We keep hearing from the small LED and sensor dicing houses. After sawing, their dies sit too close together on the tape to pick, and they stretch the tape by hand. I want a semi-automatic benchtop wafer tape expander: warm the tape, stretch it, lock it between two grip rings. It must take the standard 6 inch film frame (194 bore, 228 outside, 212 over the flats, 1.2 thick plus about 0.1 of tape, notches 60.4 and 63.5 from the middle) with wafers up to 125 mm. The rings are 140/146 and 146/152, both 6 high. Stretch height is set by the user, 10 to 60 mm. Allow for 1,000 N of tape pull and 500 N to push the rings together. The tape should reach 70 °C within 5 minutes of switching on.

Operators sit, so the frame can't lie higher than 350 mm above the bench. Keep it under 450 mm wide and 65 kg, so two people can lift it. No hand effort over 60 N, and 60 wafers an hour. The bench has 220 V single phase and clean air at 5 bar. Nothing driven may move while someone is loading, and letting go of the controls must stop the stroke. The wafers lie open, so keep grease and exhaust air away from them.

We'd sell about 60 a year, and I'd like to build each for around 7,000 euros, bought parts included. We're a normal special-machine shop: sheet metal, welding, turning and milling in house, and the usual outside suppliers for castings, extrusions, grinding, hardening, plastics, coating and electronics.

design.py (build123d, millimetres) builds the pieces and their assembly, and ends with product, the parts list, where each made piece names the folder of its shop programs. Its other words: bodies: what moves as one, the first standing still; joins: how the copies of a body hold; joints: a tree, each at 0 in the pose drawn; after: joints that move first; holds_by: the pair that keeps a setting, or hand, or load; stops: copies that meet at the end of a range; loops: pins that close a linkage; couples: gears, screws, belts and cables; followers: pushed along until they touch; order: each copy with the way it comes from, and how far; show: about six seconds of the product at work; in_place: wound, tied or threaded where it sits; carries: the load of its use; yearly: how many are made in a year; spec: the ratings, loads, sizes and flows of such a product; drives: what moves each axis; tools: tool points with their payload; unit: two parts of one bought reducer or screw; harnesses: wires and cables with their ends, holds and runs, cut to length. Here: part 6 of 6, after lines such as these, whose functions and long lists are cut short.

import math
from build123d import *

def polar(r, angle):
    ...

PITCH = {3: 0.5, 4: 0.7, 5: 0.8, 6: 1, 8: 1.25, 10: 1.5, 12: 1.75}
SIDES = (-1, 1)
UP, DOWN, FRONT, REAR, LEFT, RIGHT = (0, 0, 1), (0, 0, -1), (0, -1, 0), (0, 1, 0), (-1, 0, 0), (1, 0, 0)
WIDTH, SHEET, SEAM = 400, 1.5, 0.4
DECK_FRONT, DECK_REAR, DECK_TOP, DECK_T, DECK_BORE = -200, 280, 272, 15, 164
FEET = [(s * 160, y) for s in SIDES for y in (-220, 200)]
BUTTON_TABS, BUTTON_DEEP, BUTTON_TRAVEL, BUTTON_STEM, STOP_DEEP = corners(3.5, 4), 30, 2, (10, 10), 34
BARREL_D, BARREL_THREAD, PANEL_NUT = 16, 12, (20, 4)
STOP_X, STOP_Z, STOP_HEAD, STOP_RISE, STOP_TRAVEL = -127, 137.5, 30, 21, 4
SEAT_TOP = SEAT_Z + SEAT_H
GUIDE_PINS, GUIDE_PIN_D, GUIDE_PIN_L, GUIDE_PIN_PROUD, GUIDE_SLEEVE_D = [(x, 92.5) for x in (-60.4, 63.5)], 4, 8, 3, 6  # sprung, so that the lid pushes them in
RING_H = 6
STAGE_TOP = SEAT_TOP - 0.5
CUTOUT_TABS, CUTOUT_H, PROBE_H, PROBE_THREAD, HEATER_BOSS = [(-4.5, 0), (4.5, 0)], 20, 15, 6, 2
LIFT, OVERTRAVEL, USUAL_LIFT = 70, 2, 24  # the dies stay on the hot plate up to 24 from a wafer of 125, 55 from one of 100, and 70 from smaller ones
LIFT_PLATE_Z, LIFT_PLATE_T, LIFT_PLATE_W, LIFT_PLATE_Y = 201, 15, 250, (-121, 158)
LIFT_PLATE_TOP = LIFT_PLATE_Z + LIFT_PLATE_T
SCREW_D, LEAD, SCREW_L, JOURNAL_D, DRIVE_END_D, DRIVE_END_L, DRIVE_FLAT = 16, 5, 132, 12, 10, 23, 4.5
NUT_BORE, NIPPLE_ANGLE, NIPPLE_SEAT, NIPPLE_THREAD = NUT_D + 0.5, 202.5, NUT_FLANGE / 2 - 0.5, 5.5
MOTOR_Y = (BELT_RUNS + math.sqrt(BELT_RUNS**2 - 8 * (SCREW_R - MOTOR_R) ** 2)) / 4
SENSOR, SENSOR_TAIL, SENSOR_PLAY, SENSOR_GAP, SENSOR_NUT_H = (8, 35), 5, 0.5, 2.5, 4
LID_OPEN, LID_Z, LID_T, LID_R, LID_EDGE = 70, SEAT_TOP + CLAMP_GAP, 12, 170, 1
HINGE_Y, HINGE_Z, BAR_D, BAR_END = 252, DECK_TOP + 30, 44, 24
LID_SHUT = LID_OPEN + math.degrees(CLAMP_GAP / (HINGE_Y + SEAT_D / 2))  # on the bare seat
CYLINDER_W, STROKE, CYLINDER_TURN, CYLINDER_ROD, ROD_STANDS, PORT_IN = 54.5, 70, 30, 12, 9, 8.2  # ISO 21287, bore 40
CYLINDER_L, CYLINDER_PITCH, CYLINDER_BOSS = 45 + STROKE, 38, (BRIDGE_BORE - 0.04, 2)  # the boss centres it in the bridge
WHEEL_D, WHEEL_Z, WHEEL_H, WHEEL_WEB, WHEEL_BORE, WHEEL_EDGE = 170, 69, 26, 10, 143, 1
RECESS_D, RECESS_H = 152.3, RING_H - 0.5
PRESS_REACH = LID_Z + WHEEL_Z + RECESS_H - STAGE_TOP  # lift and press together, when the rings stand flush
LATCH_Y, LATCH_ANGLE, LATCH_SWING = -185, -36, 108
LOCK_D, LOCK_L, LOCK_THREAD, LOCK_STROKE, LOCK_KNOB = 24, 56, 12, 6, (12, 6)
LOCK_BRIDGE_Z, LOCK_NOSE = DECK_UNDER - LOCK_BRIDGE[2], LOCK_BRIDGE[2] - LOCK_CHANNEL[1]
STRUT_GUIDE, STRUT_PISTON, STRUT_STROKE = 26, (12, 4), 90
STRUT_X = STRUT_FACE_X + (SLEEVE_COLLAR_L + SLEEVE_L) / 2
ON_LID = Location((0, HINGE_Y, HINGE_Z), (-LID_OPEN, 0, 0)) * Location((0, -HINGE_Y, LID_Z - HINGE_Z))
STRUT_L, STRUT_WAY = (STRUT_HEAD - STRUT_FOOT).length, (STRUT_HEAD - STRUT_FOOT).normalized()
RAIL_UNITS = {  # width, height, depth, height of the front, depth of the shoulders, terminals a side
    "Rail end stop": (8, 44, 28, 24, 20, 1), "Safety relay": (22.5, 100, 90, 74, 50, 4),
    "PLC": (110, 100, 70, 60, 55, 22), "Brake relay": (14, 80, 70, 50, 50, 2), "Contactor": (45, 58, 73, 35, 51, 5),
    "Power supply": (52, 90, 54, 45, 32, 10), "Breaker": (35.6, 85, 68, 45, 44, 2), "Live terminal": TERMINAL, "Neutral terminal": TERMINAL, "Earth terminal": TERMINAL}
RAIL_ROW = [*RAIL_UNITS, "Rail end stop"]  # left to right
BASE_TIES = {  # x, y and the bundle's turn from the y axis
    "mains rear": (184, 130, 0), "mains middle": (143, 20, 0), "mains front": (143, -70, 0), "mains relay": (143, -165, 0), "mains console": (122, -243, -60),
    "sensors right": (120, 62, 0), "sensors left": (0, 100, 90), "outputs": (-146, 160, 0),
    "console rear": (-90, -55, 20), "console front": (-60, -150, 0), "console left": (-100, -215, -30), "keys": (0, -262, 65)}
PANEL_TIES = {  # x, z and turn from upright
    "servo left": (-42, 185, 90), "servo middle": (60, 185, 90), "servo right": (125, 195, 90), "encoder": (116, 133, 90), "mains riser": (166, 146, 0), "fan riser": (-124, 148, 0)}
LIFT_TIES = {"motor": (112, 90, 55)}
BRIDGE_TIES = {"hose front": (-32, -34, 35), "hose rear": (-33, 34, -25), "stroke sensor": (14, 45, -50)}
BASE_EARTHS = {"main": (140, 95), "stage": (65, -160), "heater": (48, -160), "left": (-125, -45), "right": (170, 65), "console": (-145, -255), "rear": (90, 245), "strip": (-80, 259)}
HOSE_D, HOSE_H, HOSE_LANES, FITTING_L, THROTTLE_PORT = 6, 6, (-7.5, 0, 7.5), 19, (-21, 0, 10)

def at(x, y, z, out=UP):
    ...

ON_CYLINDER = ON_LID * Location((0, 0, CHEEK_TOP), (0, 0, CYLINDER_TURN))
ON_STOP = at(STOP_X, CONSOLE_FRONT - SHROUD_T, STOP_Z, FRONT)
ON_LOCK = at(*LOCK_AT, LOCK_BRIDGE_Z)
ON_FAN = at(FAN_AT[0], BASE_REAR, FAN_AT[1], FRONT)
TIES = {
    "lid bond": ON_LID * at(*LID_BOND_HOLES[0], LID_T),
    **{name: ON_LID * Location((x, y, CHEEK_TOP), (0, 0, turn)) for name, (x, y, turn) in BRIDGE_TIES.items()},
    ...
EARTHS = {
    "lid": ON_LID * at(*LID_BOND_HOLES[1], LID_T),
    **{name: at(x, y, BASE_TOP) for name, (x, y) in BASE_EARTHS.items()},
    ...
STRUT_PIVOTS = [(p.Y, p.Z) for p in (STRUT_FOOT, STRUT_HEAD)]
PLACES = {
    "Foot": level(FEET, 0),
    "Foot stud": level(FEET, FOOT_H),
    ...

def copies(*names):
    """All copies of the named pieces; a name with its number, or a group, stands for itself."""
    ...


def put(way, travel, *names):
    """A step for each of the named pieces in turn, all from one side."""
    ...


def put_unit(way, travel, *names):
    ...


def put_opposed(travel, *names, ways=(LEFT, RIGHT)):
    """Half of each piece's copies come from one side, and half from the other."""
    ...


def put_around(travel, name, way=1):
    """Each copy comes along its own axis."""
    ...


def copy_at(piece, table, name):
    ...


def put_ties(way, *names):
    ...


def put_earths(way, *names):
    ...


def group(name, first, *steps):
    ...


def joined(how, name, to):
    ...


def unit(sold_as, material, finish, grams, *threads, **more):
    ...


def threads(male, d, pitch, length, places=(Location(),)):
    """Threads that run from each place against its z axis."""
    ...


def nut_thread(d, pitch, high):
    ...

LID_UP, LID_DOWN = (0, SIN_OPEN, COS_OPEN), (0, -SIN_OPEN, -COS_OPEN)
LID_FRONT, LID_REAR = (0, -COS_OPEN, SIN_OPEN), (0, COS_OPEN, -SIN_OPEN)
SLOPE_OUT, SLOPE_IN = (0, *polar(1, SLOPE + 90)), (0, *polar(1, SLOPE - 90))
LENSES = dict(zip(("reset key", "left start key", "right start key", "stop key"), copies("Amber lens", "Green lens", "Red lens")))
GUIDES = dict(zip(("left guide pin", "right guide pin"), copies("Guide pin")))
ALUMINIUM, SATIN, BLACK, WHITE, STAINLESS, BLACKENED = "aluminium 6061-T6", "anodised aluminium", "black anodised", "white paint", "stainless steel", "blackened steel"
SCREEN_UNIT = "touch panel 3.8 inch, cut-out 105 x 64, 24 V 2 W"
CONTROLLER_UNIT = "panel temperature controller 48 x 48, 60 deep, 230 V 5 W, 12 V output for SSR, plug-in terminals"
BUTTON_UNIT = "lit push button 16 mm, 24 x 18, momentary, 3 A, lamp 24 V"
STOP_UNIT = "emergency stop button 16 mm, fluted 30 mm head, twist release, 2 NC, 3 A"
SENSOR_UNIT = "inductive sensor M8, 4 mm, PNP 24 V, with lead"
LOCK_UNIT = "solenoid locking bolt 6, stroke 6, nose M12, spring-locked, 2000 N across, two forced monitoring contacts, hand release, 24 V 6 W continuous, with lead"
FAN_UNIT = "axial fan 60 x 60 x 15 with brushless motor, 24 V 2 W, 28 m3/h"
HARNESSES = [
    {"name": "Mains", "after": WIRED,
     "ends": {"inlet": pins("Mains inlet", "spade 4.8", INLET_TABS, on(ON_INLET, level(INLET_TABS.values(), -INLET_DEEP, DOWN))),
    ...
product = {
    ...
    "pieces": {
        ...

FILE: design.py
        "Thermal cut-out": unit("bimetal disc thermostat with fixed bracket, cut-out at 100 C, opens when hot, 250 V 10 A", "phenolic", "black plastic", 6),
        "Thermocouple": unit("screw-in thermocouple K, M6, with lead", STAINLESS, STAINLESS, 8, threads(True, 6, PITCH[6], PROBE_THREAD)),
        "Lift sensor": unit(SENSOR_UNIT, "brass, nickel plated", "nickel", 12, threads(True, SENSOR[0], 1, SENSOR[1])),
        "Lock body": unit(LOCK_UNIT, "steel and copper", "zinc steel", 140, threads(True, LOCK_THREAD, PITCH[LOCK_THREAD], LOCK_NOSE, [at(0, 0, LOCK_NOSE)])),
        "Lock bolt": unit(LOCK_UNIT, "hardened stainless steel", "ground steel", 22),
        "Touch panel": unit(SCREEN_UNIT, "pc-abs v0", "black plastic", 150),
        "Touch screen": unit(SCREEN_UNIT, "glass", "#6fd03c plastic", 13),
        "Touch panel clamp": unit(SCREEN_UNIT, "pc-abs v0", "grey plastic", 15),
        "Temperature controller": unit(CONTROLLER_UNIT, "pc v0", "black plastic", 110),
        "Controller display": unit(CONTROLLER_UNIT, "acrylic", "#34344a plastic", 1.5),
        "Controller clamp": unit(CONTROLLER_UNIT, "abs", "grey plastic", 8),
        "Button body": unit(BUTTON_UNIT, "pa6", "black plastic", 8, threads(True, BARREL_D, 1, BARREL_THREAD)),
        "Amber lens": unit(BUTTON_UNIT, "pc", "#f9a91a plastic", 1),
        "Green lens": unit(BUTTON_UNIT, "pc", "#0c8a58 plastic", 1),
        "Red lens": unit(BUTTON_UNIT, "pc", "#f8492e plastic", 1),
        "Button nut": unit(BUTTON_UNIT, "pa6", "grey plastic", 0.6, nut_thread(BARREL_D, 1, PANEL_NUT[1])),
        "Emergency stop shroud": unit("shroud for a 16 mm emergency stop button, plate 52", "pa6", "#f59a0e plastic", 8),
        "Emergency stop body": unit(STOP_UNIT, "pa6", "black plastic", 10, threads(True, BARREL_D, 1, BARREL_THREAD)),
        "Emergency stop head": unit(STOP_UNIT, "pa6", "#b5122c plastic", 6),
        "Emergency stop nut": unit(STOP_UNIT, "pa6", "grey plastic", 0.6, nut_thread(BARREL_D, 1, PANEL_NUT[1])),
        "Rail": unit("top-hat rail 35 x 15, 330 long", "zinc steel", "zinc steel", 162),
        "Duct": unit("slotted wiring duct 25 x 50, 280 long", "pvc", "grey plastic", 50),
        "Duct cover": unit("cover for a 25 mm wiring duct, 280 long", "pvc", "grey plastic", 15),
        "Breaker": unit("circuit breaker 2-pole C6 230 V", "PA6-GF30 V0", "light grey plastic", 200),
        "Contactor": unit("contactor 3-pole 9 A with NC mirror contact, coil 24 V DC 3 W", "PA6-GF30 V0", "light grey plastic", 220),
        "Power supply": unit("rail power supply 24 V 2.5 A 60 W", "PA6-GF30 V0", "dark grey plastic", 190),
        "Brake relay": unit("plug-in relay with rail socket and diode, coil 24 V, 10 A, 14 wide", "PA6-GF30 V0", "light grey plastic", 55),
        "Safety relay": unit("two-level safety relay for stop button and guard, two channels each, monitored reset, 24 V 3 W, contacts 4 A, 22.5 wide", "PA6-GF30 V0", "yellow plastic", 170),
        "PLC": unit("PLC CPU with pulse outputs and serial port, 14 in, 10 out, 0 to 10 V input, 24 V 12 W", "pc v0", "light grey plastic", 415),
        "Live terminal": unit("four-wire rail terminal 2.5 mm2 24 A, grey", "PA6-GF30 V0", "light grey plastic", 15),
        "Neutral terminal": unit("four-wire rail terminal 2.5 mm2 24 A, blue", "PA6-GF30 V0", "blue plastic", 15),
        "Earth terminal": unit("four-wire rail earth terminal 2.5 mm2", "PA6-GF30 V0", "green plastic", 20),
        "Rail end stop": unit("snap-on end stop for a 35 mm rail, 8 wide", "PA6-GF30 V0", "grey plastic", 9),
        "Servo drive": unit("servo drive 0.2 kW, 230 V, 1.6 A, 40 x 168 x 135, with safe torque off", "aluminium and pc-abs v0", "dark grey plastic", 800),
        "Solid state relay": unit("solid state relay 10 A, 24 to 380 V AC, control 3 to 32 V DC", "white plastic, potted", "white plastic", 103),
        "Mains inlet": unit("IEC appliance inlet with switch and fuse, C14, 10 A, snap-in, 1.5 mm", "pa6", "black plastic", 29),
        "Fan frame": unit(FAN_UNIT, "pbt, glass-filled", "black plastic", 25),
        "Fan rotor": unit(FAN_UNIT, "pbt, glass-filled", "dark grey plastic", 15),
    },
    "bodies": {
        "frame": copies("Base"),
        "stage": copies("Stage body", "Stage screw", "Stage skirt", "Skirt screw", "Centre pin", "Insulator", "Heater plate", "Heater plate screw", "Heater", "Gap pad", "Thermal cut-out",
                        "Cut-out screw", "Thermocouple", "Hot plate", "Hot plate screw", "Stage plunger", "Cable bracket", "Cable bracket screw", "Guide rod", "Carriage",
                        "Carriage screw", "Ball nut", "Grease nipple", "Ball nut screw", "Sensor flag", "Flag screw")
                 + [copy_at(piece, EARTHS, name) for piece in ("Earth lock washer", "Earth screw") for name in ("stage body", "heater plate")],
        "screw": copies("Ball screw", "Screw support inner", "Bearing lock nut", "Free support bearing", "Screw circlip", "Screw pulley", "Pulley set screw-1"),
        "rotor": copies("Servo shaft", "Motor pulley", "Pulley set screw-2"),
        "lid": copies("Lid", "Hinge bar", "Hinge bar screw", "Hinge bar dowel", "Lid block", "Lid block screw", "Cheek", "Cheek screw", "Cheek dowel",
                      "Bridge", "Tie plate", "Bridge screw", "Bridge dowel", "Handle", "Handle screw", "Cylinder body", "Cylinder screw", "Throttle", "Stroke sensor", "Latch post", "Latch post screw",
                      "Press guard foot", "Press guard wall", "Press guard roof", "Press guard collar", "Press guard screw",
                        "Latch shim", "Hose clamp-1", "Hose clamp-4", "Hose clamp screw-1", "Hose clamp screw-2", "Earth lock washer-1", "Earth screw-1")
               + [copy_at(piece, TIES, name) for piece in ("Tie mount", "Tie mount screw") for name in ("lid bond", *BRIDGE_TIES)]
               + copies("Strut sleeve", "Strut washer", "Strut screw")[1::2],
        "press": copies("Cylinder rod", "Press hub", "Press hub screw", "Press wheel", "Wheel screw", "Wheel plunger"),
        "latch": copies("Latch hub", "Latch rod", "Latch grip", "Latch cam", "Cam washer", "Cam screw"),
        "lock bolt": copies("Lock bolt"),
        "left strut rod": ["Gas spring rod-1"],
        "left strut tube": ["Gas spring tube-1", "Gas spring eye-1"],
        "right strut rod": ["Gas spring rod-2"],
        "right strut tube": ["Gas spring tube-2", "Gas spring eye-2"],
        "stop button": copies("Emergency stop head"),
        **{name: [copy] for name, copy in (LENSES | GUIDES).items()},
        "fan rotor": copies("Fan rotor"),
    },
    "joins": [
        *joined("weld", "Console side", "Console face"),  # TIG, ground flush
        *joined("glue", "Guide pin sleeve", "Frame seat"),  # retaining compound; the sleeves stand on the seat base
        *joined("glue", "Frame magnet", "Frame seat"),
        *joined("glue", "Clamp ring", "Frame seat"),  # a thin bead of silicone adhesive, so that the tape doesn't lift it out
        *joined("press", "Centre pin", "Stage body"),
        *joined("press", "Hinge block dowel", "Deck"),
        *joined("press", "Hinge bar dowel", "Lid"),
        *joined("press", "Hinge bush", "Hinge block"),
        *joined("press", "Cheek dowel", "Lid"),
        *joined("press", "Bridge dowel", "Cheek"),
        *joined("press", "Friction plate pin", "Hinge block"),
        *joined("press", "Latch bush", "Deck"),
        *joined("press", "Latch stop pin", "Deck"),
        *joined("glue", "Latch rod", "Latch hub"),  # retaining compound
        *joined("glue", "Latch grip", "Latch rod"),
        *joined("press", "Panel clinch nut", "Electrical panel"),
        *joined("press", "Tie clinch nut", "Electrical panel"),
        *joined("press", "Drive clinch nut", "Drive bracket"),
        *joined("press", "Service clinch nut", "Rear cover"),
        *joined("clamp", "Stroke sensor", "Cylinder body"),
        *joined("glue", "Press guard wall", "Press guard foot"),  # solvent cement
        *joined("glue", "Press guard roof", "Press guard wall"),
        *joined("glue", "Press guard collar", "Press guard roof"),
        *[[copy, cover, "weld"] for copy, cover in zip(copies("Earth stud"), copies("Side cover", "Console side-1", "Rear cover", "Rear strip"))],
        *joined("snap", "Duct cover", "Duct"),
        *joined("snap", "Mains inlet", "Rear strip"),
        *joined("glue", "Touch screen", "Touch panel"),
        *joined("snap", "Touch panel clamp", "Touch panel"),
        *joined("glue", "Controller display", "Temperature controller"),
        *joined("snap", "Controller clamp", "Temperature controller"),
        *[[copy, "Rail-1", "snap"] for copy in copies(*RAIL_UNITS)],
    ],
    "joints": [
        {"name": "lid", "type": "hinge", "on": "frame", "moves": "lid", "at": [0, HINGE_Y, HINGE_Z], "axis": RIGHT, "range": [0, LID_SHUT],
         "holds_by": ["Friction plate-1", "Hinge bar-1"]},
        {"name": "latch", "type": "hinge", "on": "frame", "moves": "latch", "at": [0, LATCH_Y, DECK_TOP], "axis": DOWN, "range": [0, LATCH_SWING], "after": {"lid": LID_OPEN},
         "holds_by": ["Latch wave washer-1", "Latch hub-1"]},
        {"name": "lock", "type": "slide", "on": "frame", "moves": "lock bolt", "at": tuple(ON_LOCK.position), "axis": UP, "range": [0, LOCK_STROKE],
         "after": {"lid": LID_OPEN, "latch": LATCH_SWING}},
        {"name": "lift", "type": "slide", "on": "frame", "moves": "stage", "at": [0, 0, LIFT_PLATE_Z], "axis": UP, "range": [-OVERTRAVEL, LIFT + OVERTRAVEL]},
        {"name": "lift screw", "type": "hinge", "on": "frame", "moves": "screw", "at": [0, 0, LIFT_PLATE_TOP], "axis": DOWN},
        {"name": "lift motor", "type": "hinge", "on": "frame", "moves": "rotor", "at": [0, MOTOR_Y, LIFT_PLATE_TOP], "axis": DOWN},
        {"name": "press", "type": "slide", "on": "lid", "moves": "press", "at": tuple(ON_CYLINDER.position), "axis": LID_DOWN, "range": [0, STROKE]},
        *[joint for s, side in zip(SIDES, ("left", "right")) for joint in (
            {"name": f"{side} strut swing", "type": "hinge", "on": "frame", "moves": f"{side} strut rod", "at": [s * STRUT_X, *STRUT_PIVOTS[0]], "axis": RIGHT},
            {"name": f"{side} strut stroke", "type": "slide", "on": f"{side} strut rod", "moves": f"{side} strut tube", "at": [s * STRUT_X, *STRUT_PIVOTS[1]], "axis": tuple(STRUT_WAY),
             "range": [-STRUT_STROKE, 0]})],
        {"name": "emergency stop", "type": "slide", "on": "frame", "moves": "stop button", "at": tuple(ON_STOP.position), "axis": REAR, "range": [0, STOP_TRAVEL],
         "holds_by": ["Emergency stop body-1", "Emergency stop head-1"]},
        *[{"name": key, "type": "slide", "on": "frame", "moves": key, "at": tuple(place.position), "axis": SLOPE_IN, "range": [0, BUTTON_TRAVEL]}  # sprung inside
          for key, place in zip(LENSES, PLACES["Button body"])],
        *[{"name": name, "type": "slide", "on": "frame", "moves": name, "at": tuple(place.position), "axis": DOWN, "range": [0, GUIDE_PIN_PROUD]}  # sprung inside
          for name, place in zip(GUIDES, PLACES["Guide pin sleeve"])],
        {"name": "fan", "type": "hinge", "on": "frame", "moves": "fan rotor", "at": tuple(ON_FAN.position), "axis": REAR},
    ],
    "loops": [{"between": [f"{side} strut tube", "lid"], "at": [s * STRUT_X, *STRUT_PIVOTS[1]], "axis": RIGHT} for s, side in zip(SIDES, ("left", "right"))],
    "followers": [{"joint": name, "between": [copy, "Lid-1"], "toward": -1} for name, copy in GUIDES.items()],
    "stops": [
        {"joint": "lid", "at": 0, "between": ["Gas spring tube-1", "Gas spring rod-1"]},
        *[{"joint": f"{side} strut stroke", "at": 0, "between": [f"Gas spring tube-{k}", f"Gas spring rod-{k}"]} for k, side in enumerate(("left", "right"), 1)],
        {"joint": "lid", "at": LID_SHUT, "between": ["Lid-1", "Frame seat-1"]},
        {"joint": "latch", "at": 0, "between": ["Latch cam-1", "Latch stop pin-1"]},
        {"joint": "latch", "at": LATCH_SWING, "between": ["Latch cam-1", "Latch stop pin-2"]},
        {"joint": "lock", "at": LOCK_STROKE, "between": ["Lock bolt-1", "Lock body-1"]},
        {"joint": "lift", "at": -OVERTRAVEL, "between": ["Carriage-1", "Lower buffer-1"]},
        {"joint": "lift", "at": LIFT + OVERTRAVEL, "between": ["Carriage-1", "Upper buffer-1"]},
        {"joint": "press", "at": 0, "between": ["Cylinder rod-1", "Cylinder body-1"]},
        {"joint": "press", "at": STROKE, "between": ["Cylinder rod-1", "Cylinder body-1"]},
    ],
    "couples": [
        {"follows": "lift screw", "drive": "lift", "ratio": 360 / LEAD, "between": ["Ball screw-1", "Ball nut-1"], "unit": True},
        {"follows": "lift motor", "drive": "lift screw", "between": ["Motor pulley-1", "Screw pulley-1"], "belt": "Belt-1"},
    ],
    "drives": [
        # 0.64 N m through 2:1 and a lead of 5 at 85%; the drive limits the peak to what the screw's support bears, and the rise to 10 mm/s above USUAL_LIFT, where the stage nears the wheel
        {"joint": "lift", "by": ["Servo case-1", "Servo shaft-1"], "rated": 1350, "peak": 2000, "speed": 50, "brake": True},
        # bore 40 at 0.5 MPa: 570 N pulling, 625 N pushing. The orifice holds it to 10 mm/s while it closes, and its force grows by 200 N a second at most; it returns at 60
        {"joint": "press", "by": ["Cylinder body-1", "Cylinder rod-1"], "rated": 570, "peak": 625, "speed": 10, "brake": False},
        {"joint": "lock", "by": ["Lock body-1", "Lock bolt-1"], "rated": 3, "peak": 8, "speed": 100, "brake": False},
        {"joint": "fan", "by": ["Fan frame-1", "Fan rotor-1"], "rated": 0.002, "peak": 0.004, "speed": 18000, "brake": False},
    ],
    "tools": [
        {"on": "Hot plate-1", "at": [0, 0, STAGE_TOP], "payload_kg": 0.2},  # wafer, tape and rings
        {"on": "Press wheel-1", "at": tuple((ON_LID * at(0, 0, WHEEL_Z)).position), "payload_kg": 0.02},  # outer ring
    ],
    "carries": [{"on": ["Hot plate-1"], "newtons": 1000}],  # the stretched tape
    "harnesses": HARNESSES,
    # Threadlocker goes on the plungers and on the screws of lift, pulleys, press, struts and latch, but not on the press guard's, as it cracks polycarbonate
    # The cam's ramp, the post's hook and the friction plates stay dry
    # Earth screws, earth nuts and hose clamps are put on here before their lugs and hoses, but are done up over them
    "order": [
        {"put": copies("Base")},
        *[step for k in range(1, len(FEET) + 1) for step in (
            *group(f"foot {k}", (f"Foot-{k}", f"Foot stud-{k}"), put(UP, 30, f"Foot nut-{k}")), *put(DOWN, 20, f"@foot {k}"))],
        *put(UP, 20, "Front pillar", "Rear pillar", "Lower buffer"),
        *put(DOWN, 30, "Base screw"),
        *put_ties(UP, *BASE_TIES),
        *put_earths(UP, *BASE_EARTHS),
        *group("switchgear", ["Electrical panel"], put(FRONT, 10, "Panel clinch nut"), put(REAR, 10, "Tie clinch nut"),
               put(REAR, 60, "Rail", "Rail screw", "Duct", "Duct screw", *RAIL_ROW[1:]), put_ties(FRONT, *PANEL_TIES)),
        *group("drive", ["Drive bracket"], put(FRONT, 10, "Drive clinch nut"), put(REAR, 150, "Servo drive", "Drive screw")),
        *group("valve", ["Valve body", "Valve coil"], put(REAR, 15, "Valve fitting-1", "Valve fitting-2"), put(FRONT, 15, "Exhaust orifice", "Valve fitting-3", "Silencer")),
        *put(UP, 200, "@switchgear", "@drive", "Bracket screw", "@valve", "Valve screw", "Solid state relay", "Relay screw", "Board standoff", "Interface board", "Board screw"),
        *put(UP, 30, "Ceramic terminal", "Ceramic terminal screw", "Hose clamp-2", "Hose clamp-3", "Hose clamp-5", "Hose clamp-6", *copies("Hose clamp screw")[2:]),
        *group("screw set", ["Ball screw", "Ball nut"], put((*polar(1, NIPPLE_ANGLE), 0), 10, "Grease nipple"),
               put(UP, 180, "Carriage"), put(DOWN, 30, "Ball nut screw"), put(RIGHT, 20, "Sensor flag", "Flag screw")),
        *group("servo", ["Motor plate"], put_unit(DOWN, 40, "Servo case", "Servo shaft"), put(DOWN, 130, "Servo washer", "Servo screw"),
               put(UP, 30, "Motor pulley"), put(FRONT, 15, "Pulley set screw-2")),
        *group("lift sensors", ["Sensor bracket"], put(RIGHT, 20, "Lift sensor"), put_opposed(35, "Lift sensor nut")),
        *group("lift", ["Lift plate"],
               put(UP, 40, "Ball bush", "Ball bush screw"), put_unit(UP, 30, "Screw support housing", "Screw support inner"), put(UP, 30, "Support screw"),
               put(DOWN, 70, "Upper buffer", "@screw set"), put(UP, 40, "Bearing lock nut"),
               put(UP, 130, "Guide rod"), put(DOWN, 30, "Carriage screw"), put(UP, 130, "@servo", "Motor plate washer", "Motor plate screw"),
               put(UP, 40, "Screw pulley"), put(RIGHT, 15, "Pulley set screw-1"),
               [{"put": copies("Belt"), "in_place": "wound"}],  # it goes on together with the screw's pulley while the motor is slid forward
               put(UP, 30, "Tension bar", "Tension bar screw"), put(REAR, 30, "Draw screw"), put_opposed(15, "Belt guard", "Belt guard screw"),
               put(UP, 20, "Lift spacer"), put(DOWN, 30, "Lower spacer screw"), put(RIGHT, 70, "@lift sensors"), put(DOWN, 20, "Sensor bracket screw"), put_ties(FRONT, "stage loop"), put_ties(DOWN, *LIFT_TIES)),
        *group("lever", ["Latch hub"], put((*polar(1, LATCH_ANGLE), 0), 20, "Latch rod", "Latch grip")),
        *group("lid sensor", ["Sensor plate"], put(DOWN, 30, "Lid sensor"), put_opposed(60, "Lid sensor nut", ways=(DOWN, UP))),
        *group("lock", ["Lock bridge"], put_unit(DOWN, 20, "Lock body", "Lock bolt")),  # its screws are done up with the bolt shot into the cam
        *group("deck", ["Deck"],
               put_opposed(15, "Latch bush", ways=(DOWN, UP)), put(DOWN, 15, "Latch stop pin"), put(UP, 30, "Hinge block dowel", "Latch thrust washer", "Latch wave washer", "@lever", "Deck block", "Deck block screw"),
               put(DOWN, 45, "Latch cam", "Cam washer", "Cam screw", "Latch well", "@lid sensor", "Sensor plate screw", "@lock", "Lock bridge screw", "Cover block", "Cover block screw", "@lift"),
               put(UP, 30, "Upper spacer screw"), put_ties(DOWN, "inputs", "fan left"), put_earths(DOWN, "deck"), put_earths(REAR, "deck edge")),
        *put(UP, 200, "@deck"),
        *put(UP, 40, "Deck screw"),
        *put_unit(DOWN, 20, "Free support housing", "Free support bearing"),
        *put(DOWN, 20, "Screw circlip", "Bearing cap", "Free support screw"),
        *group("stage body", ["Stage body"], put(UP, 20, "Centre pin"), put(DOWN, 20, "Cable bracket", "Cable bracket screw"), put_earths(DOWN, "stage body"),
               put(DOWN, 80, "Stage skirt"), put_around(10, "Skirt screw")),
        *put(UP, 80, "@stage body", "Stage screw", "Insulator"),
        *group("heater plate", ["Heater plate"], put(DOWN, 25, "Thermocouple", "Thermal cut-out", "Cut-out screw"), put_earths(DOWN, "heater plate")),
        *group("hot plate", ["Hot plate"], put_around(10, "Stage plunger")),
        *group("frame seat", ["Frame seat"], *[put_unit(UP, 15, *pair) for pair in zip(copies("Guide pin sleeve"), GUIDES.values())], put(UP, 15, "Frame magnet", "Clamp ring")),
        *put(UP, 50, "@heater plate", "Heater plate screw", "Heater", "Gap pad", "@hot plate", "Hot plate screw", "Seat base", "Seat base screw", "@frame seat", "Frame seat screw"),
        *group("wheel", ["Press wheel"], put_around(15, "Wheel plunger", -1)),
        *group("cylinder", ["Cylinder body", "Cylinder rod"], put(tuple(Plane(PLACES["Throttle"][0]).z_dir), 15, "Throttle"), put(LID_UP, 110, "Stroke sensor")),
        *group("press", ["Bridge"], put(LID_UP, 20, "@cylinder"), put(LID_DOWN, 30, "Cylinder screw"), put_ties(LID_UP, *BRIDGE_TIES)),
        *group("press guard", ["Press guard foot"], put(LID_UP, 20, "Press guard wall", "Press guard roof", "Press guard collar")),
        *group("left hinge block", ["Hinge block-1"], put(RIGHT, 15, "Hinge bush-1", *copies("Friction plate pin")[:2], "Hinge spring-1", "Friction plate-1")),
        *group("right hinge block", ["Hinge block-2"], put(LEFT, 15, "Hinge bush-2", *copies("Friction plate pin")[2:], "Hinge spring-2", "Friction plate-2")),
        # Each cheek goes onto its own two dowels, and its screws are done up once the bridge is in
        *group("lid", ["Hinge bar"],
               put(LID_UP, 30, "Lid", "Hinge bar dowel", "Hinge bar screw", "Cheek dowel"), put_ties(LID_UP, "lid bond"), put_earths(LID_UP, "lid"),
               put(LID_DOWN, 20, "Latch shim", "Latch post"), put(LID_UP, 30, "Latch post screw", "@press guard", "Press guard screw", *copies("Cheek")), put(LID_DOWN, 35, "Cheek screw"),
               put(LID_UP, 100, "@press", "Tie plate"), put_opposed(30, "Bridge dowel", "Bridge screw"), put(LID_FRONT, 20, "Handle"), put(LID_REAR, 45, "Handle screw"),
               put(LID_DOWN, 100, "Press hub", "Press hub screw", "@wheel", "Wheel screw"), put(LID_UP, 25, "Hose clamp-1", "Hose clamp-4", "Hose clamp screw-1", "Hose clamp screw-2"),
               put_opposed(25, "Lid block", "Lid block screw"), put(LEFT, 20, "@left hinge block"), put(RIGHT, 20, "@right hinge block")),
        *put(UP, 60, "@lid"),  # a bar clamp across the blocks squeezes the disc springs until the blocks stand on their dowels
        *put(DOWN, 35, "Hinge block screw"),
        *put_opposed(30, "Strut sleeve"),
        *put_unit(LEFT, 30, "Gas spring rod-1", "Gas spring tube-1", "Gas spring eye-1"),
        *put_unit(RIGHT, 30, "Gas spring rod-2", "Gas spring tube-2", "Gas spring eye-2"),
        *put_opposed(30, "Strut washer", "Strut screw"),
        *group("console shell", ["Console face"], put_opposed(10, "Console side"), put(RIGHT, 15, "Earth stud-3", "Stud lock washer-3", "Earth nut-3")),
        *group("console", ["@console shell"],
               put_unit(SLOPE_OUT, 45, "Touch panel", "Touch screen"), put(SLOPE_IN, 40, "Touch panel clamp"),
               put_unit(SLOPE_OUT, 70, "Temperature controller", "Controller display"), put(SLOPE_IN, 65, "Controller clamp"),
               *[put_unit(SLOPE_OUT, 35, *pair) for pair in zip(copies("Button body"), LENSES.values())], put(SLOPE_IN, 35, "Button nut"),
               put(FRONT, 10, "Emergency stop shroud"), put_unit(FRONT, 60, "Emergency stop body", "Emergency stop head"), put(REAR, 35, "Emergency stop nut")),
        *put(FRONT, 120, "@console"),
        *put_opposed(15, "Console screw"),
        {"put": ["Duct cover-1"], "path": [[0, 12, 0], [0, 0, 6], [0, 78, 0]]},  # over the earth screws
        *put(REAR, 90, "Duct cover-2"),
        *put_ties(DOWN, "fan middle"),
        *group("regulator", ["Filter regulator"], put(RIGHT, 15, "Air shut-off"), put_opposed(15, "Regulator fitting")),
        *group("rear strip", ["Rear strip"],
               put(FRONT, 15, "Earth stud-5", "Stud lock washer-5", "Earth nut-5"), put(REAR, 40, "Bulkhead union"), put(FRONT, 25, "Union nut"),
               put(REAR, 40, "Mains inlet", "Cable gland", "@regulator", "Regulator screw"), put(FRONT, 25, "Regulator nut", "Gland nut")),
        *put(REAR, 50, "@rear strip", "Rear strip screw"),
        *group("rear cover", ["Rear cover"],
               put(FRONT, 15, "Service clinch nut", "Earth stud-4", "Stud lock washer-4", "Earth nut-4"), put_unit(FRONT, 20, "Fan frame", "Fan rotor"),
               put(REAR, 30, "Fan screw", "Service cover", "Service cover screw"), put(FRONT, 25, "Fan nut")),
        {"put": ["@rear cover"], "path": [[0, 25, 0], [0, 0, 60], [0, 45, 0]]},  # over the regulator's knob
        *put(REAR, 15, "Rear cover screw"),
        *group("left cover", ["Side cover-1"], put(RIGHT, 15, "Earth stud-1", "Stud lock washer-1", "Earth nut-1")),
        *group("right cover", ["Side cover-2"], put(LEFT, 15, "Earth stud-2", "Stud lock washer-2", "Earth nut-2")),
        *put(LEFT, 20, "@left cover"),
        *put(RIGHT, 20, "@right cover"),
        *put_opposed(15, "Side cover screw"),
    ],
    "show": [
        {"move": {"lid": LID_OPEN}, "seconds": 1},
        {"move": {"latch": LATCH_SWING}, "seconds": 0.5},
        {"move": {"lock": LOCK_STROKE}, "seconds": 0.1},
        {"move": {"left start key": BUTTON_TRAVEL, "right start key": BUTTON_TRAVEL}, "seconds": 0.1},  # both are held until the rings are joined
        {"move": {"lift": USUAL_LIFT}, "seconds": 0.7},
        {"move": {"press": PRESS_REACH - USUAL_LIFT}, "seconds": 1.3},
        {"move": {"left start key": 0, "right start key": 0}, "seconds": 0.1},
        {"move": {"press": 0}, "seconds": 0.9},
        {"move": {"lift": 0}, "seconds": 0.5},
        {"move": {"lock": 0}, "seconds": 0.1},
        {"move": {"latch": 0}, "seconds": 0.5},
        {"move": {"lid": 0}, "seconds": 1},
    ],
    "spec": {
        "grams": 55000,
        "size": [WIDTH, None, None],
        "volts": 220,
        "watts": 600,
        "bar": 5,
        "wafer": 125,
        "range_c": [20, 80],
        "hot": {"Heater-1": 100},
        "flows": [{"of": "air", "bar": 5, "bore": 2.5, "in": tuple((PLACES["Regulator fitting"][1] * at(0, 0, FITTING_L - 2)).position),
                   "out": tuple((ON_CYLINDER * at(0, -12, CYLINDER_L / 2)).position)}],
        "mates": [["Frame seat-1", "seat for a 6 inch dicing frame, bore 194", [0, 0, SEAT_TOP], UP],
                  ["Hot plate-1", "seat for an inner grip ring 140/146 x 6", [0, 0, STAGE_TOP - RING_H], UP],
                  ["Press wheel-1", "recess for an outer grip ring 146/152 x 6", tuple((ON_LID * at(0, 0, WHEEL_Z + RECESS_H)).position), LID_DOWN],
                  ["Air shut-off-1", "G1/8"]],
        "loads": [{"on": "Hot plate-1", "newtons": 1000, "way": DOWN}, {"on": "Press wheel-1", "newtons": 625, "way": LID_UP}],
    },
}
